**Background**

We build CO2 laser drills for circuit boards and sell them, with spares, through dealers. The laser lights a small aperture, and a lens images it on the board to set the hole size. Operators change apertures by hand, which stops the line. We need an aperture wheel that the drill's motor turns to put the wanted one in the beam.

**Goals**

- Seven apertures, of 1.0, 1.2, 1.5, 2.1, 0.9, 4.5 and 6.0 mm, and one open port, clear to at least 25 mm, at 45 degree steps.
- One step in 0.2 s.
- Each aperture can be centred on the beam within 0.02 mm, taking up 2 mm of error either way in the shaft-to-beam distance. The fitted wheel can be reached only at its edge for this.
- Settings hold during indexing.
- A worn aperture can be replaced without disturbing the other six.
- Unused light leaves at least 10 degrees off the beam axis, towards an absorber and away from the laser.

**Constraints**

- Plain 8 mm h7 motor shaft, entering from behind; 0.6 N m at most.
- Beam axis nominally 54.5 mm from the shaft; beam up to 18 mm across and 100 W average, arriving from the front.
- The controller stores an angle for each station. Its inductive home switch looks at the wheel's back, 57.5 mm from the shaft, with a 1 mm gap, and needs one signal a turn.
- Swing at most 180 mm, overall depth 30 mm, mass 1 kg.
- Dry, indoor enclosure.
- 200 wheels a year, at a making cost under €500 each.
- Our shop has CNC mills and lathes, sheet-metal and welding equipment, printers and an assembly bench. Regular suppliers offer castings, mouldings, springs, plating, coatings and standard hardware.

The designer's answer:

**What the wheel must withstand**

The apertures carry no payload, so the loads come from indexing, setting and heat. A 45 degree step in 0.2 s, half accelerating and half braking, needs 4 × 0.785 / 0.2² = 79 rad/s² and peaks at 75 rpm. The hard part is holding seven apertures to hundredths of a millimetre while they can still be set from the edge.

**1. Adjust the radius on the wheel and the angle in the motor**

Seven fixed bores would be cheapest, but they cannot take up 2 mm of error in the shaft-to-beam distance. A two-way slide at each station could, but its second screw is unnecessary: the controller already stores an angle for each station. Each aperture therefore gets one radial slide with 2.5 mm of travel each way.

**2. Sink the holders into the disc**

The disc is 9 mm thick, with seven pockets 6 mm deep over a 3 mm floor. The holders stand 3 mm above its face. On top of the same disc they would add 6 mm to the 26.7 mm overall depth, giving 32.7 mm and breaking the 30 mm limit. The pocket also leaves a 3 mm outer wall to carry the setting screw.

The disc is aluminium 6061-T6, at about 0.24 kg. In steel it would weigh 0.70 kg and take the wheel past 1 kg. Holders are 34 mm long and 30.9 mm wide. Their noses taper to 25.5 mm, which leaves about 1.3 mm between neighbours at the inner end of travel; square noses would overlap there.

**3. Set and lock from the rim**

Clamp screws in slots would be simpler, but they would have to be eased and tightened behind a mounted wheel, and tightening could drag the setting. Instead, two springs push each holder outward against an M2.5 screw through the rim. With a 0.45 mm pitch, 16 degrees of turn moves the aperture 0.02 mm. The lock nut pulls the screw outward, the way the springs already load it, so locking does not reverse the thread play.

Each spring has 0.5 mm wire, a 4 mm outside diameter and nine active coils, for about 1.65 N/mm. A pair gives 11.5 N at the outer end, 20 N at mid travel and 28 N at the inner end. With friction and a small margin, the screw may have to push 36 N, which is finger work with a key.

A 10 mm screw sweeps a 163 mm circle at the outer end. A 20 mm screw would sweep 183 mm and miss the swing limit.

**4. Keep the holder down without clamping it**

Two shoulder screws from behind hold each base through 9 mm slots. Their 4 mm shoulders stop the slide at 2.5 mm each way. A wave spring compressed by 0.8 mm at 5 N/mm gives 4 N under each head, over a nylon washer.

I estimate 6 N of friction. Even at a coefficient of 0.2, two faces under 8 N give 3.2 N. Weight and normal indexing together put about 0.6 N on a 44 g holder, and about 1.2 N at the motor's full torque. Friction stays below the springs' least push, so the holder should follow its screw.

**5. Make the mask a mirror**

The masks are gold-plated copper: gold reflects the beam and copper carries away what is absorbed. A 6 degree convex cone turns light by 12 degrees. A flat face would return it to the laser. The 21.5 mm face covers the 18 mm beam.

Each mask drops into a 27 mm seat, and a flat cap closes solidly on the base. A 1.5 mm O-ring in a 1.2 mm high gland presses the mask down, so the cap need not match the mask's thickness exactly. Two cap screws release one mask and leave its slide and the other six alone.

**6. Grip a plain shaft and find home**

A set screw would mark the shaft and push the wheel off centre. A bought 8 × 21 mm keyless bushing grips all round and passes 20 N m, against the motor's 0.6 N m. It sits in a C45 steel hub.

Making disc and hub in one piece would need stock at least 14 mm thick, with 5 mm milled off most of the back. A separate turned hub avoids that. Four M4 screws hold the disc, and a 3 mm dowel in a 3.03 mm wide slot brings it back within about 0.03 mm either way at the beam.

A steel dog stands 8 mm behind the disc. Hub and lock screws stand only 5 mm behind the disc, so the home switch should see only the dog.

**Index axis: need against capacity**

- Inertia: disc 0.0008, holders 0.00096 and hub about 0.00008 kg m², so roughly 0.0018 kg m².
- Acceleration: 0.0018 × 79 = 0.14 N m.
- Unbalance: the empty port leaves about 2,000 g mm, or 0.02 N m if the shaft is horizontal.
- Motor: 0.6 N m, direct, with no reducer. Its rotor inertia must be added.
- Bearings: the motor's own, carrying about 8 N of wheel weight.
- Structure: 0.6 N m at the hub screws' 26.5 mm radius is 23 N shared by four.

The wheel carries no cables or hoses. Motor, switch and wiring stay on the machine.

**Making 200 a year**

The cost aim favours stock material, bought hardware and flat caps over dedicated casting tools.

- Disc: laser-cut plate blank, milled in two set-ups; rim threads cut in an indexing jig; anodised.
- Hub: boss, shoulder and bore turned in one chucking, so they share an axis; blackened, which suits the dry enclosure.
- Holder bases: milled from flat bar and hard anodised for sliding.
- Caps: laser-cut blanks, with windows milled and holes drilled in a jig.
- Masks: turned and relieved behind; aperture sized last, then polished and plated.
- Home dog: turned and tapped from bar.
- Springs: coiled music wire. Labels: die-cut polyester.
- Bought: bushing, dowel, O-rings, screws, nuts, washers and wave springs.

**Assembly and service**

1. Press the dowel flush with the hub's back. Fit the disc and tighten its four screws crosswise.
2. Press two springs into each base. Enter it nose down at 10 degrees, push it inward against the springs and swing it flat.
3. Run the rim screw to mid travel, fit both shoulder screws from behind, then start the nut.
4. Fit masks, O-rings and caps, then the dog and labels.
5. Insert the loose bushing, slide the wheel onto the shaft and tighten in stages.
6. Centre each aperture under a camera, store its angle and lock its nut.

For service, remove one cap to change a mask, then check its centring.

**Check against the brief**

- Seven apertures and open port: met; the 31 mm port leaves 27 mm clear round a beam 2 mm off, against 25 mm.
- Step in 0.2 s: met on wheel torque, 0.16 of 0.6 N m including unbalance; to be tested with the rotor.
- Radial range: met, 2.5 mm each way. At 2 mm inward the screw ends flush with its nut; at 2.5 mm it is 0.5 mm short of the nut's outer face.
- Centring to 0.02 mm: to be tested. Motor and home switch must repeat each angle within 0.021 degrees, which the buyer has yet to confirm.
- Holding the setting: to be tested. Across the slide, only friction holds the 0.065 mm side play, three times the centring limit; if it slips, the pocket needs a side spring.
- Mask replacement: met on the wheel itself, as the other six slides stay locked. If the wheel has to come off the shaft to reach the cap screws, all seven stations need a check under the camera; whether the fitted wheel's front can be reached is still to be asked of the buyer.
- Reflected light: met on angle, 12 degrees against 10. It leaves as a ring, so the absorber must surround the beam; this is open until the machine's layout is checked.
- 100 W beam: to be tested. At 2 % absorption a mask takes 2 W; dirty gold takes more. Warming the disc by 16 °C moves an aperture 0.02 mm, so its temperature must be worked out.
- Shaft and beam radius: met. The torque limit is to be tested with the rotor, as for the step.
- Home signal: met by a 3 mm height difference; switch response to be tested.
- Swing: met, 163 of 180 mm at the outer end of travel.
- Depth: met, 26.7 mm.
- Mass: met. The estimate is 0.7 kg; adding up the pieces gives about 0.78 kg.
- Cost under €500: not costed. Shop hours and supplier prices at 200 a year must be added up before release. Stock-cut parts, flat caps and the bought bushing serve it.

At 75 rpm the unbalance pulls with only 0.12 N. Removing the wheel from its plain shaft loses its angle to the motor, but homing on the wheel's own dog finds it again. The stored angles still need a check, since a changed switch gap can shift the home point.

design.py (build123d, millimetres) builds the pieces and their assembly, and ends with product, the parts list, where each made piece names the folder of its shop programs. Its other words: bodies: what moves as one, the first standing still; joins: how the copies of a body hold; joints: a tree, each at 0 in the pose drawn; stops: copies that meet at the end of a range; followers: pushed along until they touch; springs: their two ends; order: each copy with the way it comes from, and how far; show: about six seconds of the product at work; stands: false if it is held, hung or bolted down; mounted: what a wall, door or bench holds; spins: how it spins; part_of: the larger machine; yearly: how many are made in a year; spec: the ratings, loads, sizes and flows of such a product; tools: tool points with their payload.

FILE: design.py
"""Eight-station mask wheel of a CO2 laser drill: seven apertures on radial trim slides, and one open port."""

import math

from build123d import *


# Stations: number 1 lies on +x, the others follow anticlockwise, and the last place is the open port
PLACES = 8
STEP = 360 / PLACES
BEAM_R = 54.5
APERTURES = (1.0, 1.2, 1.5, 2.1, 0.9, 4.5, 6.0)
STATIONS = len(APERTURES)
BEAM_D = 18  # passage behind each mask
TRIM = 2.5  # a holder's travel each way
EDGE = 0.3
LEAD_IN = 0.5

# Disc
DISC_D = 156
FLAT_R = 75
DISC_T = 9
PORT_D = 31
PORT_ANGLE = STATIONS * STEP
POCKET_IN = 32
POCKET_OUT = 72
POCKET_W = 31
POCKET_CORNER = 3
FLOOR_T = 3
PUSH_H = (DISC_T - FLOOR_T) / 2  # springs and rim screw act half way up the pocket

# Home dog: the single screw between stations 5 and 6 holds it on the back, for the machine's inductive home switch
DOG_R = 57.5
DOG_ANGLE = 4.5 * STEP
DOG_SEAT_D, DOG_SEAT_H = 8, 2
DOG_PLAY = 0.1
DOG_H = 8  # behind the disc: 3 more than the hub and the lock screws, so the switch at a gap of 1 sees nothing else
DOG_L = DOG_SEAT_H + DOG_H
DOG_THREAD_L, DOG_DRILL_L = 6.5, 7.5

# Hub
BOSS_D = 42  # H7/g6 in the disc
FIT_PLAY = 0.02
FLANGE_D = 62
FLANGE_T = 5
HUB_H = FLANGE_T + DISC_T
RECESS_D = 32
RECESS_H = 1
HUB_CLEAR_D = 18  # behind the bushing's seat
HUB_ROOT_R = 0.4
HUB_SCREW_R = 26.5
HUB_SCREWS = 4

# Dowel ISO 2338 m6: pressed into the hub's flange, it clocks the disc by a short radial slot, to 0.03 at the beam
DOWEL_D, DOWEL_L = 3, 8
DOWEL_PRESS, DOWEL_PLAY = 0.01, 0.03
DOWEL_SLOT_L, DOWEL_SLOT_H = 4.5, 4

# Keyless taper bushing 8 x 21: for an 8 h7 motor shaft, in a 21 H7 bore
SHAFT_D = 8
BUSH_D = 21
BUSH_SPREAD = 0.02  # by which the cone presses the outer ring into the bore
BUSH_L = 10
BUSH_FLANGE_D = 24
BUSH_FLANGE_T = 2.5
BUSH_GAP = 1.3  # left between flange and outer ring for drawing up
BUSH_CONE_D = (9.2, 11)
BUSH_SLIT = 0.8
BUSH_SCREW_R = 8
BUSH_SCREW_ANGLES = (40, 140, 220, 320)
BUSH_JACK_ANGLES = (90, 270)

# Cap
CAP_W = 29
CAP_T = 3
CAP_CORNER = 2
WINDOW_D = 23.5
SCREW_XY = 11.5
CAP_HOLES = ((-SCREW_XY, SCREW_XY), (SCREW_XY, -SCREW_XY))
LOCK_HOLES = ((-SCREW_XY, -SCREW_XY), (SCREW_XY, SCREW_XY))

# Holder base, about the mask's axis with +x outward
SLIDE_PLAY = 0.1  # the anodising of base and disc takes 0.035 of it
BASE_W = POCKET_W - SLIDE_PLAY
BASE_L = 34
BASE_H = 9
BASE_OUT = CAP_W / 2
BASE_IN = BASE_OUT - BASE_L
BASE_NOSE_W = 25.5  # the nose tapers to clear the neighbours
BASE_CORNER = 2.5
SEAT_D = 27  # H7/g6 for the mask
SEAT_H = 3.2  # +-0.03
LOCK_TAP_L, LOCK_DRILL_L = 6, 7
SPRING_Y = 8
SPRING_SEAT_D = 4.3
SPRING_SEAT_L = 6.5
SPRING_GRIP_D, SPRING_GRIP_L = 3.9, 1.3  # the seat's bottom grips the spring's end coil

# Mask: its shallow cone throws the unused light aside, clear of the laser
MASK_D = SEAT_D - FIT_PLAY
MASK_T = 2  # the shoulder, +-0.03
MASK_COLLAR_D, MASK_COLLAR_H = 23, 2.4
MASK_FACE_D = 21.5
MASK_RISE = 1.2
MASK_CONE = 6
MASK_ROOT_R = 0.2
MASK_EDGE = 0.2
RELIEF_D, RELIEF_H = 12, 4.5
MASK_LAND = 0.8  # the aperture's length, opened at 90 degrees behind
MASK_COLLAR_TOP = MASK_T + MASK_COLLAR_H
MASK_APEX = MASK_COLLAR_TOP + MASK_RISE + MASK_FACE_D / 2 * math.tan(math.radians(MASK_CONE))

# The flat cap is screwed solid on the base, and squeezes an O-ring in the seat to keep the mask down.
# Its gland is 2 x 1.2: squeeze 20 % and fill 74 %; at the limits of seat, shoulder and cord (+-0.08), 11 to 28 % and 86 % at most
RING_BORE, RING_CORD = 24, 1.5

# Spring
SPRING_D = 4
SPRING_WIRE = 0.5
SPRING_COILS = 9
SPRING_FREE = 15.5  # a pair pushes with 11.5 N at the outer end of the travel, 20 N at its middle and 28 N at its inner end
SPRING_FITTED = BEAM_R + BASE_IN + SPRING_SEAT_L - POCKET_IN
BASE_TILT = 10  # the base goes in nose down, presses its springs against the central land, and is then swung flat

# Label
LABEL_W = 10
LABEL_T = 0.1
LABEL_AT = (65, -23.5)

# Fasteners
M2_5, M3, M4 = 2.5, 3, 4
PITCH = {M2_5: 0.45, M3: 0.5, M4: 0.7}
CLEAR = {M3: 3.4, M4: 4.5}
HEAD = {M3: (5.5, 2.5), M4: (7, 3)}  # ISO 4762: diameter, key
CAP_SCREW_L = 10
HOME_SCREW_L = 12
HUB_SCREW_L = 16
BUSH_SCREW_L = 12
RIM_SCREW_L = 10
RIM_SCREW_KEY, RIM_SCREW_SOCKET = 1.3, 2
NUT_AF, NUT_T, NUT_BEVEL = 5, 2, 0.4
HUB_WASHER = (4.5, 10, 1)  # bore, outside, thickness
HUB_SPRING_WASHER = (4.1, 7, 1.2)
CAP_SPRING_WASHER = (3.1, 5.5, 0.7)

# Lock screws: shoulder screws that keep each base in its pocket. They are tightened once, on their shoulders, and never eased.
# Each draws the base on the floor with 4 N, by a wave spring and a nylon washer: some 6 N of friction a holder, against 0.6 N of weight and indexing
LOCK_SHOULDER_D, LOCK_SHOULDER_L = 4, 5
LOCK_THREAD_L = 5
LOCK_HEAD_D, LOCK_HEAD_H, LOCK_KEY, LOCK_SOCKET = 7, 3, 2.5, 2
LOCK_WASHER = (4.3, 9, 0.8)
WAVE_BORE, WAVE_D = 4.3, 6
WAVE_FREE, WAVE_RATE = 2, 5  # mm, N/mm
WAVE_FITTED = LOCK_SHOULDER_L - FLOOR_T - LOCK_WASHER[2]
SLOT_W = CLEAR[M4]
SLOT_L = 2 * TRIM + LOCK_SHOULDER_D  # the shoulders stop the slide at the slots' ends

# Heights above the home dog's face
DISC_Z = DOG_H
HUB_Z = DISC_Z - FLANGE_T
FACE_Z = DISC_Z + DISC_T
BASE_Z = DISC_Z + FLOOR_T
PUSH_Z = BASE_Z + PUSH_H
MASK_Z = BASE_Z + BASE_H - SEAT_H
CAP_Z = BASE_Z + BASE_H
RING_Z = (MASK_Z + MASK_T + CAP_Z) / 2
BUSH_Z = FACE_Z - RECESS_H - BUSH_L
BUSH_H = BUSH_L + BUSH_GAP + BUSH_FLANGE_T

UP = (Align.CENTER, Align.CENTER, Align.MIN)
DOWN = (Align.CENTER, Align.CENTER, Align.MAX)


def polar(radius, angle):
    return radius * math.cos(math.radians(angle)), radius * math.sin(math.radians(angle))


def rims(part, z):
    """The edges that lie flat at height z."""
    return part.edges().filter_by(Plane.XY).filter_by_position(Axis.Z, z - 0.01, z + 0.01)


def circles(part, d):
    return part.edges().filter_by(GeomType.CIRCLE).filter_by(lambda edge: abs(2 * edge.radius - d) < 0.001)


def drill_point(d, angle):
    return d / 2 / math.tan(math.radians(angle / 2))


def blind_hole(d, depth, angle):
    """The room that a drill leaves, from z = 0 upward."""
    with BuildPart() as hole:
        with BuildSketch(Plane.XZ):
            Polygon((0, 0), (d / 2, 0), (d / 2, depth), (0, depth + drill_point(d, angle)), align=None)
        revolve(axis=Axis.Z)
    return hole.part


def blind_thread(d, tapped, drilled):
    core = blind_hole(d - PITCH[d], drilled, 140)
    with BuildPart() as hole:
        add(core)
        Cylinder(d / 2, tapped, align=UP)
    return hole.part


def base_outline():
    half, nose = BASE_W / 2, BASE_NOSE_W / 2
    shoulder = BASE_IN + (half - nose) / math.tan(math.radians(STEP / 2))
    side = [(BASE_IN, -nose), (shoulder, -half), (BASE_OUT - BASE_CORNER, -half), (BASE_OUT, BASE_CORNER - half)]
    return side + [(x, -y) for x, y in reversed(side)]


def mask_lip(aperture):
    """Height of the aperture's sharp lip above the mask's back."""
    return MASK_APEX - aperture / 2 * math.tan(math.radians(MASK_CONE))


def make_disc():
    pocket_l, pocket_r = POCKET_OUT - POCKET_IN, (POCKET_OUT + POCKET_IN) / 2
    with BuildPart() as disc:
        with BuildSketch():
            Circle(DISC_D / 2)
            with PolarLocations(FLAT_R, STATIONS, 0, PORT_ANGLE):
                Rectangle(DISC_D, DISC_D, align=(Align.MIN, Align.CENTER), mode=Mode.SUBTRACT)
            with Locations(polar(BEAM_R, PORT_ANGLE)):
                Circle(PORT_D / 2, mode=Mode.SUBTRACT)
        extrude(amount=DISC_T)
        chamfer(rims(disc, 0) + rims(disc, DISC_T), EDGE)
        Hole(BOSS_D / 2)
        chamfer(circles(disc, BOSS_D), LEAD_IN)
        # Pockets, each with a lead-in; they run into each other round the central land
        for k in range(STATIONS):
            floor = Plane(Rot(0, 0, k * STEP) * Pos(pocket_r, 0, FLOOR_T))
            with BuildSketch(floor):
                RectangleRounded(pocket_l, POCKET_W, POCKET_CORNER)
            extrude(amount=DISC_T, mode=Mode.SUBTRACT)
            with BuildSketch(floor.offset(DISC_T - FLOOR_T)):
                RectangleRounded(pocket_l + 2 * EDGE, POCKET_W + 2 * EDGE, POCKET_CORNER + EDGE)
            extrude(amount=-EDGE, taper=45, mode=Mode.SUBTRACT)
        # Beam passages and lock screw slots in the pockets' floors
        with BuildSketch():
            with PolarLocations(BEAM_R, STATIONS, 0, PORT_ANGLE):
                Circle(BEAM_D / 2)
                with Locations(*LOCK_HOLES):
                    SlotOverall(SLOT_L, SLOT_W)
        extrude(amount=FLOOR_T, mode=Mode.SUBTRACT)
        chamfer(circles(disc, BEAM_D).group_by(Axis.Z)[0], EDGE)
        with PolarLocations(HUB_SCREW_R, HUB_SCREWS):
            Hole(CLEAR[M4] / 2)
        # The dowel's slot and the home dog's seat, in the back
        with BuildSketch() as slot:
            with PolarLocations(HUB_SCREW_R, 1, PORT_ANGLE):
                SlotOverall(DOWEL_SLOT_L, DOWEL_D + DOWEL_PLAY)
        extrude(amount=DOWEL_SLOT_H, mode=Mode.SUBTRACT)
        chamfer(rims(disc, 0).filter_by(lambda edge: slot.sketch.distance_to(edge @ 0.5) < 0.01), EDGE)
        with Locations(polar(DOG_R, DOG_ANGLE)):
            Hole(CLEAR[M3] / 2)
            Cylinder(DOG_SEAT_D / 2, DOG_SEAT_H, align=UP, mode=Mode.SUBTRACT)
        chamfer(circles(disc, DOG_SEAT_D).sort_by(Axis.Z)[0], EDGE)
        # Threads for the rim screws
        with Locations((0, 0, FLOOR_T + PUSH_H)), PolarLocations((POCKET_OUT + FLAT_R) / 2, STATIONS, 0, PORT_ANGLE):
            Cylinder(M2_5 / 2, FLAT_R - POCKET_OUT + 1, rotation=(0, 90, 0), mode=Mode.SUBTRACT)
    return disc.part


def make_hub():
    boss_d = BOSS_D - FIT_PLAY
    with BuildPart() as hub:
        Cylinder(FLANGE_D / 2, FLANGE_T, align=UP)
        Cylinder(boss_d / 2, HUB_H, align=UP)
        with Locations((0, 0, HUB_H)):
            Hole(RECESS_D / 2, RECESS_H)
            CounterBoreHole(HUB_CLEAR_D / 2, BUSH_D / 2, RECESS_H + BUSH_L)
        fillet([circles(hub, d).sort_by(Axis.Z)[0] for d in (boss_d, RECESS_D, BUSH_D)], HUB_ROOT_R)
        chamfer([*circles(hub, FLANGE_D), *(circles(hub, d).sort_by(Axis.Z)[-1] for d in (boss_d, BUSH_D))], LEAD_IN)
        chamfer([circles(hub, RECESS_D).sort_by(Axis.Z)[-1], circles(hub, HUB_CLEAR_D).sort_by(Axis.Z)[0]], EDGE)
        with PolarLocations(HUB_SCREW_R, HUB_SCREWS):
            Hole(M4 / 2)
        # Reamed for the dowel
        with Locations((*polar(HUB_SCREW_R, PORT_ANGLE), FLANGE_T)):
            CounterSinkHole((DOWEL_D - DOWEL_PRESS) / 2, DOWEL_D / 2 + EDGE, counter_sink_angle=90)
    return hub.part


def make_home_dog():
    # Its plain face is the lowest; the tapped end sits in the disc
    thread = blind_thread(M3, DOG_THREAD_L, DOG_DRILL_L)
    with BuildPart() as dog:
        Cylinder((DOG_SEAT_D - DOG_PLAY) / 2, DOG_L, align=UP)
        chamfer(circles(dog, DOG_SEAT_D - DOG_PLAY), EDGE)
        with Locations(Location((0, 0, DOG_L), (180, 0, 0))):
            add(thread, mode=Mode.SUBTRACT)
    return dog.part


def make_holder_base():
    lock_thread = blind_thread(M3, LOCK_TAP_L, LOCK_DRILL_L)
    spring_seat = blind_hole(SPRING_SEAT_D, SPRING_SEAT_L - SPRING_GRIP_L, 118)
    with BuildPart() as base:
        with BuildSketch():
            Polygon(*base_outline(), align=None)
        extrude(amount=BASE_H)
        chamfer(rims(base, BASE_H), LEAD_IN)
        chamfer(rims(base, 0), EDGE)
        # Mask seat and beam passage
        with Locations((0, 0, BASE_H)):
            CounterBoreHole(BEAM_D / 2, SEAT_D / 2, SEAT_H)
        chamfer(circles(base, SEAT_D).sort_by(Axis.Z)[-1], EDGE)
        with Locations(*CAP_HOLES):
            Hole(M3 / 2)
        with Locations(*LOCK_HOLES):
            add(lock_thread, mode=Mode.SUBTRACT)
        # Spring seats, each with a lead-in
        with Locations(Plane.YZ.offset(BASE_IN)), Locations((-SPRING_Y, PUSH_H), (SPRING_Y, PUSH_H)):
            add(spring_seat, mode=Mode.SUBTRACT)
            Cylinder(SPRING_GRIP_D / 2, SPRING_SEAT_L, align=UP, mode=Mode.SUBTRACT)
        chamfer(circles(base, SPRING_SEAT_D).group_by(Axis.X)[0], EDGE)
    return base.part


def make_cap():
    with BuildPart() as cap:
        with BuildSketch() as plan:
            Rectangle(CAP_W, CAP_W)
            chamfer(plan.vertices(), CAP_CORNER)
        extrude(amount=CAP_T)
        Hole(WINDOW_D / 2)
        # Lead-in for the mask's collar
        chamfer(circles(cap, WINDOW_D).sort_by(Axis.Z)[0], EDGE)
        with Locations(*CAP_HOLES):
            Hole(CLEAR[M3] / 2)
    return cap.part


def make_mask(aperture):
    bore, face, collar, lip = aperture / 2, MASK_FACE_D / 2, MASK_COLLAR_D / 2, mask_lip(aperture)
    throat = lip - MASK_LAND
    with BuildPart() as mask:
        with BuildSketch(Plane.XZ):
            Polygon((RELIEF_D / 2, 0), (MASK_D / 2, 0), (MASK_D / 2, MASK_T), (collar, MASK_T), (collar, MASK_COLLAR_TOP),
                    (face, MASK_COLLAR_TOP), (face, MASK_COLLAR_TOP + MASK_RISE), (bore, lip), (bore, throat),
                    (bore + throat - RELIEF_H, RELIEF_H), (RELIEF_D / 2, RELIEF_H), align=None)
        revolve(axis=Axis.Z)
        fillet([circles(mask, d).sort_by(Axis.Z)[0] for d in (MASK_FACE_D, MASK_COLLAR_D)], MASK_ROOT_R)
        chamfer(circles(mask, MASK_D).sort_by(Axis.Z)[0], EDGE)
        chamfer(circles(mask, MASK_FACE_D).sort_by(Axis.Z)[-1], MASK_EDGE)
    return mask.part


def make_o_ring():
    with BuildPart() as ring:
        Torus((RING_BORE + RING_CORD) / 2, RING_CORD / 2)
    return ring.part


def make_spring():
    with BuildPart() as spring:
        Cylinder(SPRING_D / 2, SPRING_FITTED, align=UP)
        Hole(SPRING_D / 2 - SPRING_WIRE)
    return spring.part


def make_label():
    with BuildPart() as label:
        Box(LABEL_W, LABEL_W, LABEL_T, align=UP)
    return label.part


def make_bushing_outer_ring():
    # The slit ring that the four screws draw up the cone
    with BuildPart() as ring:
        Cylinder((BUSH_D + BUSH_SPREAD) / 2, BUSH_L, align=UP)
        chamfer(circles(ring, BUSH_D + BUSH_SPREAD), LEAD_IN)
        Cone(BUSH_CONE_D[0] / 2, BUSH_CONE_D[1] / 2, BUSH_L, align=UP, mode=Mode.SUBTRACT)
        with Locations(*[polar(BUSH_SCREW_R, angle) for angle in BUSH_SCREW_ANGLES]):
            Hole(M4 / 2)
        Box(BUSH_D, BUSH_SLIT, BUSH_L, align=(Align.MIN, Align.CENTER, Align.MIN), mode=Mode.SUBTRACT)
    return ring.part


def make_bushing_inner_ring():
    with BuildPart() as ring:
        Cone(BUSH_CONE_D[0] / 2, BUSH_CONE_D[1] / 2, BUSH_L, align=UP)
        with Locations((0, 0, BUSH_L)):
            Cylinder(BUSH_CONE_D[1] / 2, BUSH_GAP, align=UP)
        # Slits that let the cone close on the shaft
        Box(BUSH_D, BUSH_SLIT, BUSH_L, align=UP, mode=Mode.SUBTRACT)
        with Locations((0, 0, BUSH_H)):
            Cylinder(BUSH_FLANGE_D / 2, BUSH_FLANGE_T, align=DOWN)
        Hole(SHAFT_D / 2)
        chamfer([circles(ring, d).sort_by(Axis.Z)[-1] for d in (SHAFT_D, BUSH_FLANGE_D)], EDGE)
        with Locations((0, 0, BUSH_H)):
            with Locations(*[polar(BUSH_SCREW_R, angle) for angle in BUSH_SCREW_ANGLES]):
                Hole(CLEAR[M4] / 2)
            with Locations(*[polar(BUSH_SCREW_R, angle) for angle in BUSH_JACK_ANGLES]):
                CounterSinkHole(M4 / 2, M4 / 2 + EDGE, counter_sink_angle=90)
    return ring.part


def make_socket_screw(d, length):
    head_d, key = HEAD[d]
    with BuildPart() as screw:
        Cylinder(head_d / 2, d, align=UP)
        chamfer(rims(screw, d), d / 10)
        Cylinder(d / 2, length, align=DOWN)
        chamfer(rims(screw, -length), 0.12 * d)
        with BuildSketch(Plane.XY.offset(d)):
            RegularPolygon(key / 2, 6, major_radius=False)
        extrude(amount=-0.55 * d, mode=Mode.SUBTRACT)
        # The socket's mouth is countersunk
        with Locations((0, 0, d)):
            Cone(key / 2 - EDGE, key / 2 + EDGE, EDGE, align=DOWN, mode=Mode.SUBTRACT)
    return screw.part


def make_lock_screw():
    # A socket shoulder screw
    with BuildPart() as screw:
        Cylinder(LOCK_HEAD_D / 2, LOCK_HEAD_H, align=UP)
        Cylinder(LOCK_SHOULDER_D / 2, LOCK_SHOULDER_L, align=DOWN)
        Cylinder(M3 / 2, LOCK_SHOULDER_L + LOCK_THREAD_L, align=DOWN)
        chamfer(rims(screw, LOCK_HEAD_H) + rims(screw, -LOCK_SHOULDER_L - LOCK_THREAD_L), EDGE)
        with BuildSketch(Plane.XY.offset(LOCK_HEAD_H)):
            RegularPolygon(LOCK_KEY / 2, 6, major_radius=False)
        extrude(amount=-LOCK_SOCKET, mode=Mode.SUBTRACT)
    return screw.part


def make_dowel():
    with BuildPart() as dowel:
        Cylinder(DOWEL_D / 2, DOWEL_L, align=UP)
        chamfer(circles(dowel, DOWEL_D), EDGE)
    return dowel.part


def make_rim_screw():
    with BuildPart() as screw:
        Cylinder(M2_5 / 2, RIM_SCREW_L, align=DOWN)
        chamfer(circles(screw, M2_5), EDGE)
        with BuildSketch():
            RegularPolygon(RIM_SCREW_KEY / 2, 6, major_radius=False)
        extrude(amount=-RIM_SCREW_SOCKET, mode=Mode.SUBTRACT)
    return screw.part


def make_lock_nut():
    with BuildPart() as nut:
        Cylinder(NUT_AF / 2 + NUT_BEVEL, NUT_T, align=UP)
        chamfer(nut.edges().filter_by(GeomType.CIRCLE), EDGE)
        with BuildSketch():
            RegularPolygon(NUT_AF / 2, 6, major_radius=False)
        extrude(amount=NUT_T, mode=Mode.INTERSECT)
        Hole(M2_5 / 2)
    return nut.part


def make_washer(bore, outside, thickness, split=False):
    with BuildPart() as washer:
        Cylinder(outside / 2, thickness, align=UP)
        Hole(bore / 2)
        if split:
            Box(outside, thickness / 2, thickness, align=(Align.MIN, Align.CENTER, Align.MIN), mode=Mode.SUBTRACT)
    return washer.part


stations = [Rot(0, 0, k * STEP) for k in range(STATIONS)]
holders = [station * Pos(BEAM_R, 0) for station in stations]
cap_holes = [holder * Pos(x, y) for holder in holders for x, y in CAP_HOLES]
lock_holes = [holder * Pos(x, y) for holder in holders for x, y in LOCK_HOLES]
hub_holes = [Pos(*polar(HUB_SCREW_R, k * 360 / HUB_SCREWS)) for k in range(HUB_SCREWS)]
OUTWARD = Rot(0, 90, 0)
FROM_BEHIND = Rot(180, 0, 0)

if __name__ == "__main__":
    holder_base, cap, o_ring, spring, label = make_holder_base(), make_cap(), make_o_ring(), make_spring(), make_label()
    masks = [make_mask(aperture) for aperture in APERTURES]
    cap_screw, rim_screw, lock_nut = make_socket_screw(M3, CAP_SCREW_L), make_rim_screw(), make_lock_nut()
    hub_screw, bushing_screw = make_socket_screw(M4, HUB_SCREW_L), make_socket_screw(M4, BUSH_SCREW_L)
    hub_washer, hub_spring_washer = make_washer(*HUB_WASHER), make_washer(*HUB_SPRING_WASHER, split=True)
    lock_screw, cap_spring_washer = make_lock_screw(), make_washer(*CAP_SPRING_WASHER, split=True)
    lock_washer, wave_spring = make_washer(*LOCK_WASHER), make_washer(WAVE_BORE, WAVE_D, WAVE_FITTED)
    assembly = Compound(children=[
        Pos(0, 0, DISC_Z) * make_disc(),  # Disc-1
        Pos(0, 0, HUB_Z) * make_hub(),  # Hub-1
        Pos(*polar(HUB_SCREW_R, PORT_ANGLE), HUB_Z) * make_dowel(),  # Dowel-1
        *[hole * Pos(0, 0, FACE_Z) * hub_washer for hole in hub_holes],  # Hub washer
        *[hole * Pos(0, 0, FACE_Z + HUB_WASHER[2]) * hub_spring_washer for hole in hub_holes],  # Hub spring washer
        *[hole * Pos(0, 0, FACE_Z + HUB_WASHER[2] + HUB_SPRING_WASHER[2]) * hub_screw for hole in hub_holes],  # Hub screw
        Pos(0, 0, BUSH_Z) * make_bushing_outer_ring(),  # Bushing outer ring-1
        Pos(0, 0, BUSH_Z) * make_bushing_inner_ring(),  # Bushing inner ring-1
        *[Pos(*polar(BUSH_SCREW_R, angle), BUSH_Z + BUSH_H) * bushing_screw for angle in BUSH_SCREW_ANGLES],  # Bushing screw
        *[holder * Pos(0, 0, BASE_Z) * holder_base for holder in holders],  # Holder base
        *[station * Pos(POCKET_IN, y, PUSH_Z) * OUTWARD * spring for station in stations for y in (-SPRING_Y, SPRING_Y)],  # Spring
        *[hole * Pos(0, 0, DISC_Z) * FROM_BEHIND * lock_washer for hole in lock_holes],  # Slide washer
        *[hole * Pos(0, 0, BASE_Z - LOCK_SHOULDER_L) * wave_spring for hole in lock_holes],  # Wave spring
        *[hole * Pos(0, 0, BASE_Z - LOCK_SHOULDER_L) * FROM_BEHIND * lock_screw for hole in lock_holes],  # Lock screw
        *[holder * Pos(BASE_OUT + RIM_SCREW_L, 0, PUSH_Z) * OUTWARD * rim_screw for holder in holders],  # Rim screw
        *[station * Pos(FLAT_R, 0, PUSH_Z) * OUTWARD * Rot(0, 0, 30) * lock_nut for station in stations],  # Lock nut
        holders[0] * Pos(0, 0, MASK_Z) * masks[0],  # Mask 1-1
        holders[1] * Pos(0, 0, MASK_Z) * masks[1],  # Mask 2-1
        holders[2] * Pos(0, 0, MASK_Z) * masks[2],  # Mask 3-1
        holders[3] * Pos(0, 0, MASK_Z) * masks[3],  # Mask 4-1
        holders[4] * Pos(0, 0, MASK_Z) * masks[4],  # Mask 5-1
        holders[5] * Pos(0, 0, MASK_Z) * masks[5],  # Mask 6-1
        holders[6] * Pos(0, 0, MASK_Z) * masks[6],  # Mask 7-1
        *[holder * Pos(0, 0, RING_Z) * o_ring for holder in holders],  # O-ring
        *[holder * Pos(0, 0, CAP_Z) * cap for holder in holders],  # Cap
        *[hole * Pos(0, 0, CAP_Z + CAP_T) * cap_spring_washer for hole in cap_holes],  # Cap spring washer
        *[hole * Pos(0, 0, CAP_Z + CAP_T + CAP_SPRING_WASHER[2]) * cap_screw for hole in cap_holes],  # Cap screw
        Pos(*polar(DOG_R, DOG_ANGLE), FACE_Z) * make_socket_screw(M3, HOME_SCREW_L),  # Home screw-1
        Pos(*polar(DOG_R, DOG_ANGLE), DISC_Z - DOG_H) * make_home_dog(),  # Home dog-1
        *[station * Pos(*LABEL_AT, FACE_Z) * label for station in stations],  # Label
    ])

NUMBERS = range(1, STATIONS + 1)
FRONT, BACK = [0, 0, 1], [0, 0, -1]
TRIM_TURN = 360 * TRIM / PITCH[M2_5]
NUT_OFF = 360 * (BEAM_R + BASE_OUT + RIM_SCREW_L - FLAT_R) / PITCH[M2_5]
SCREW_OFF = 360 * RIM_SCREW_L / PITCH[M2_5]  # a whole length: it leaves the holder after 2.5 and the rim's thread after 6
INDEX_TORQUE = 600  # N mm
BUSHING = f"keyless taper locking bushing {SHAFT_D} x {BUSH_D}, 20 N m"


def copies(name, count):
    return [f"{name}-{k + 1}" for k in range(count)]


def pair(name, n):
    return [f"{name}-{2 * n - 1}", f"{name}-{2 * n}"]


def spot(n, x, y, z):
    """A point of station n, with x outward."""
    return list((stations[n - 1] * Pos(x, y, z)).position)


def radial(n, way=1):
    return spot(n, way, 0, 0)


def bushing_threads(angles, top, bottom):
    return [{"male": False, "d": M4, "pitch": PITCH[M4], "from": [*polar(BUSH_SCREW_R, angle), top], "to": [*polar(BUSH_SCREW_R, angle), bottom]} for angle in angles]


def every(joint, value):
    return {f"{joint} {n}": value for n in NUMBERS}


def station_bodies(n):
    return {
        f"holder {n}": [f"Holder base-{n}", f"Mask {n}-1", f"O-ring-{n}", f"Cap-{n}", *pair("Cap spring washer", n), *pair("Cap screw", n),
                        *pair("Spring", n), *pair("Lock screw", n), *pair("Wave spring", n), *pair("Slide washer", n)],
        f"rim screw {n}": [f"Rim screw-{n}"],
        f"lock nut {n}": [f"Lock nut-{n}"],
    }


def station_joints(n):
    """The springs keep the holder against the rim screw, and the nut locks that screw: the whole setting is made at the rim."""
    thread = {"type": "screw", "at": spot(n, FLAT_R, 0, PUSH_Z), "axis": radial(n), "pitch": PITCH[M2_5], "comes_out": True}
    nut_eased = {f"lock nut {n}": TRIM_TURN}
    return [
        {"name": f"slide {n}", "type": "slide", "on": "wheel", "moves": f"holder {n}", "at": spot(n, BEAM_R, 0, PUSH_Z), "axis": radial(n),
         "range": [-TRIM, TRIM], "after": nut_eased, "holds_by": [f"Holder base-{n}", f"Rim screw-{n}"]},
        {"name": f"rim screw {n}", "on": "wheel", "moves": f"rim screw {n}", **thread, "range": [-TRIM_TURN, SCREW_OFF], "after": nut_eased},
        {"name": f"lock nut {n}", "on": f"rim screw {n}", "moves": f"lock nut {n}", **thread, "range": [0, NUT_OFF]},
    ]


def station_order(n):
    # The base's way in, from its place outward: its heel swings up about the springs' ends, it draws back until they are slack, and lifts away
    heel_up = {"at": spot(n, POCKET_IN, 0, PUSH_Z + SPRING_D / 2), "axis": spot(n, 0, -1, 0), "angle": BASE_TILT}
    run, rise = polar(SPRING_FREE - SPRING_FITTED + LEAD_IN, BASE_TILT)
    lock_sets = {f"lock set {n}{side}": members for side, *members in zip("ab", pair("Lock screw", n), pair("Wave spring", n), pair("Slide washer", n))}
    return [
        {"group": f"sprung base {n}", "steps": [{"put": [f"Holder base-{n}"]}, {"put": pair("Spring", n), "from": radial(n, -1), "travel": 10}]},
        {"put": [f"@sprung base {n}"], "turn": heel_up, "path": [spot(n, run, 0, rise), [0, 0, 15]]},
        {"put": [f"Rim screw-{n}"], "from": radial(n), "travel": 12},  # brings the base's threads over the slots
        *[{"group": name, "steps": [{"put": [screw]}, {"put": [spring], "from": FRONT, "travel": 12}, {"put": [washer], "from": FRONT, "travel": 12}]}
          for name, (screw, spring, washer) in lock_sets.items()],
        *[{"put": [f"@{name}"], "from": BACK, "travel": 15} for name in lock_sets],
        {"put": [f"Lock nut-{n}"], "from": radial(n), "travel": 8},
    ]


product = {
    "name": "Eight-station laser mask wheel",
    "yearly": 200,
    "part_of": "CO2 laser drill for circuit boards",
    "pieces": {
        "Disc": {"folder": "disc", "material": "aluminium 6061-T6", "finish": "#4f4b53 anodised aluminium",
                 "threads": [{"male": False, "d": M2_5, "pitch": PITCH[M2_5], "from": spot(n, FLAT_R, 0, FLOOR_T + PUSH_H), "to": spot(n, POCKET_OUT, 0, FLOOR_T + PUSH_H)} for n in NUMBERS]},
        "Hub": {"folder": "hub", "material": "steel C45", "finish": "blackened steel"},
        "Home dog": {"folder": "home_dog", "material": "free-cutting steel 11SMnPb30", "finish": "blackened steel",
                     "threads": [{"male": False, "d": M3, "pitch": PITCH[M3], "from": [0, 0, DOG_L], "to": [0, 0, DOG_L - DOG_THREAD_L]}]},
        "Holder base": {"folder": "holder_base", "material": "aluminium 6061-T6", "finish": "#313730 anodised aluminium"},
        "Cap": {"folder": "cap", "material": "aluminium 6061-T6", "finish": "#3b3a41 anodised aluminium"},
        **{f"Mask {n}": {"folder": f"mask_{n}", "material": "copper", "finish": "gold"} for n in NUMBERS},
        "Spring": {"folder": "spring", "material": "spring steel", "finish": "blackened steel"},  # music wire, dark from its phosphate coat
        "Label": {"folder": "label", "material": "PET", "finish": "#505d62 plastic"},
        "Bushing outer ring": {"bought": BUSHING, "material": "steel C45", "finish": "steel", "grams": 19, "threads": bushing_threads(BUSH_SCREW_ANGLES, BUSH_L, 0)},
        "Bushing inner ring": {"bought": BUSHING, "material": "steel C45", "finish": "steel", "grams": 9, "threads": bushing_threads(BUSH_JACK_ANGLES, BUSH_H, BUSH_H - BUSH_FLANGE_T)},
        "Bushing screw": {"bought": f"ISO4762 M4x{BUSH_SCREW_L}", "finish": "blackened steel"},
        "O-ring": {"bought": f"ORING {RING_BORE}x{RING_CORD}", "material": "rubber FKM", "finish": "black rubber"},
        "Hub screw": {"bought": f"ISO4762 M4x{HUB_SCREW_L}", "finish": "stainless steel"},
        "Hub washer": {"bought": "JIS B1256 plain washer 4.5 x 10 x 1", "material": "stainless steel 304", "finish": "stainless steel", "grams": 0.5},
        "Hub spring washer": {"bought": "DIN 7980 spring washer 4", "material": "stainless steel 304", "finish": "stainless steel", "grams": 0.2},
        "Cap screw": {"bought": f"ISO4762 M3x{CAP_SCREW_L}", "finish": "stainless steel"},
        "Cap spring washer": {"bought": "JIS B1251 spring washer 3, for socket screws", "material": "stainless steel 304", "finish": "stainless steel", "grams": 0.1},
        "Lock screw": {"bought": f"socket shoulder screw {LOCK_SHOULDER_D} x {LOCK_SHOULDER_L}, thread M3 x {LOCK_THREAD_L}", "material": "stainless steel 304", "finish": "stainless steel", "grams": 1.6,
                       "threads": [{"male": True, "d": M3, "pitch": PITCH[M3], "from": [0, 0, -LOCK_SHOULDER_L], "to": [0, 0, -LOCK_SHOULDER_L - LOCK_THREAD_L]}]},
        "Wave spring": {"bought": f"crest-to-crest wave spring {WAVE_D} x {LOCK_SHOULDER_D}, free height {WAVE_FREE}, {WAVE_RATE} N/mm", "material": "stainless spring steel 301",
                        "finish": "stainless steel", "grams": 0.05},
        "Slide washer": {"bought": "NYLON M4", "finish": "dark grey plastic"},
        "Dowel": {"bought": f"ISO2338 {DOWEL_D}x{DOWEL_L}", "finish": "steel"},
        "Rim screw": {"bought": f"ISO4026 M2.5x{RIM_SCREW_L}", "finish": "stainless steel"},
        "Lock nut": {"bought": "ISO4032 M2.5", "finish": "stainless steel"},
        "Home screw": {"bought": f"ISO4762 M3x{HOME_SCREW_L}", "finish": "stainless steel"},
    },
    # The motor with its bearings, encoder and home sensor is the laser drill's: the wheel has no drive, supply, board or cable of its own.
    # The machine homes on the dog, which passes its switch once a turn, and counts each station's stored angle from there.
    "spins": {"axis": FRONT, "at": [0, 0, 0]},
    "stands": False,
    "mounted": ["Bushing inner ring-1"],  # clamped on the motor's shaft, and turning with it
    # The apertures work on light, and carry no load
    "tools": [{"on": f"Mask {n}-1", "at": spot(n, BEAM_R, 0, MASK_Z + mask_lip(aperture)), "payload_kg": 0} for n, aperture in zip(NUMBERS, APERTURES)],
    "bodies": {
        "wheel": ["Disc-1", "Hub-1", "Dowel-1", "Bushing outer ring-1", "Bushing inner ring-1", "Home screw-1", "Home dog-1", *copies("Bushing screw", len(BUSH_SCREW_ANGLES)),
                  *copies("Hub washer", HUB_SCREWS), *copies("Hub spring washer", HUB_SCREWS), *copies("Hub screw", HUB_SCREWS),
                  *copies("Label", STATIONS)],
        **{body: members for n in NUMBERS for body, members in station_bodies(n).items()},
    },
    "joins": [
        ["Bushing outer ring-1", "Hub-1", "press"],  # a taper clamp: it slips in loose, its screws spread it, and its jack threads free it
        ["Dowel-1", "Hub-1", "press"],
        *[[spring, f"Holder base-{n}", "press"] for n in NUMBERS for spring in pair("Spring", n)],  # by its end coil
        *[[label, "Disc-1", "glue"] for label in copies("Label", STATIONS)],  # self-adhesive
    ],
    "joints": [joint for n in NUMBERS for joint in station_joints(n)],
    "stops": [{"joint": f"slide {n}", "at": end, "between": [pair("Lock screw", n)[0], "Disc-1"]} for n in NUMBERS for end in (-TRIM, TRIM)],
    "followers": [{"joint": f"slide {n}", "between": [f"Holder base-{n}", f"Rim screw-{n}"], "toward": 1} for n in NUMBERS],
    "springs": [{"copy": spring, "from": ["wheel", spot(n, POCKET_IN, y, PUSH_Z)], "to": [f"holder {n}", spot(n, POCKET_IN + SPRING_FITTED, y, PUSH_Z)]}
                for n in NUMBERS for spring, y in zip(pair("Spring", n), (-SPRING_Y, SPRING_Y))],
    "order": [
        {"put": ["Hub-1"]},
        {"put": ["Dowel-1"], "from": FRONT, "travel": 20},  # down to the anvil, flush with the hub's back
        {"put": ["Disc-1"], "from": FRONT, "travel": 15},
        {"put": copies("Hub washer", HUB_SCREWS), "from": FRONT, "travel": 10},
        {"put": copies("Hub spring washer", HUB_SCREWS), "from": FRONT, "travel": 10},
        {"put": copies("Hub screw", HUB_SCREWS), "from": FRONT, "travel": 20},
        *[step for n in NUMBERS for step in station_order(n)],
        {"put": [f"Mask {n}-1" for n in NUMBERS], "from": FRONT, "travel": 10},
        {"put": copies("O-ring", STATIONS), "from": FRONT, "travel": 10},
        {"put": copies("Cap", STATIONS), "from": FRONT, "travel": 10},
        {"put": copies("Cap spring washer", 2 * STATIONS), "from": FRONT, "travel": 10},
        {"put": copies("Cap screw", 2 * STATIONS), "from": FRONT, "travel": 15},
        {"put": ["Home dog-1"], "from": BACK, "travel": 10},
        {"put": ["Home screw-1"], "from": FRONT, "travel": 25},
        {"put": copies("Label", STATIONS), "from": FRONT, "travel": 15},
        {"put": ["Bushing outer ring-1", "Bushing inner ring-1"], "from": FRONT, "travel": 25},
        {"put": copies("Bushing screw", len(BUSH_SCREW_ANGLES)), "from": FRONT, "travel": 20},
    ],
    "show": [
        *[{"move": {"spin": (k + 1) * STEP}, "seconds": 0.45} for k in range(PLACES)],
        {"move": every("lock nut", TRIM_TURN), "seconds": 0.4},
        {"move": every("rim screw", -TRIM_TURN), "seconds": 0.5},
        {"move": every("rim screw", TRIM_TURN), "seconds": 0.9},
        {"move": every("rim screw", 0), "seconds": 0.5},
        {"move": every("lock nut", 0), "seconds": 0.4},
    ],
    "spec": {
        "grams": 700,
        "size": [160, 160, None],
        "work": [{"drive": f"rim screw {n}", "by": "finger", "out": f"slide {n}", "travel": 2 * TRIM, "newtons": 36} for n in NUMBERS],  # springs and friction at the inner end
        "loads": [{"on": "Disc-1", "newtons": INDEX_TORQUE / FLAT_R, "way": [0, 1, 0], "at": [FLAT_R, 0, PUSH_Z]}],
    },
}
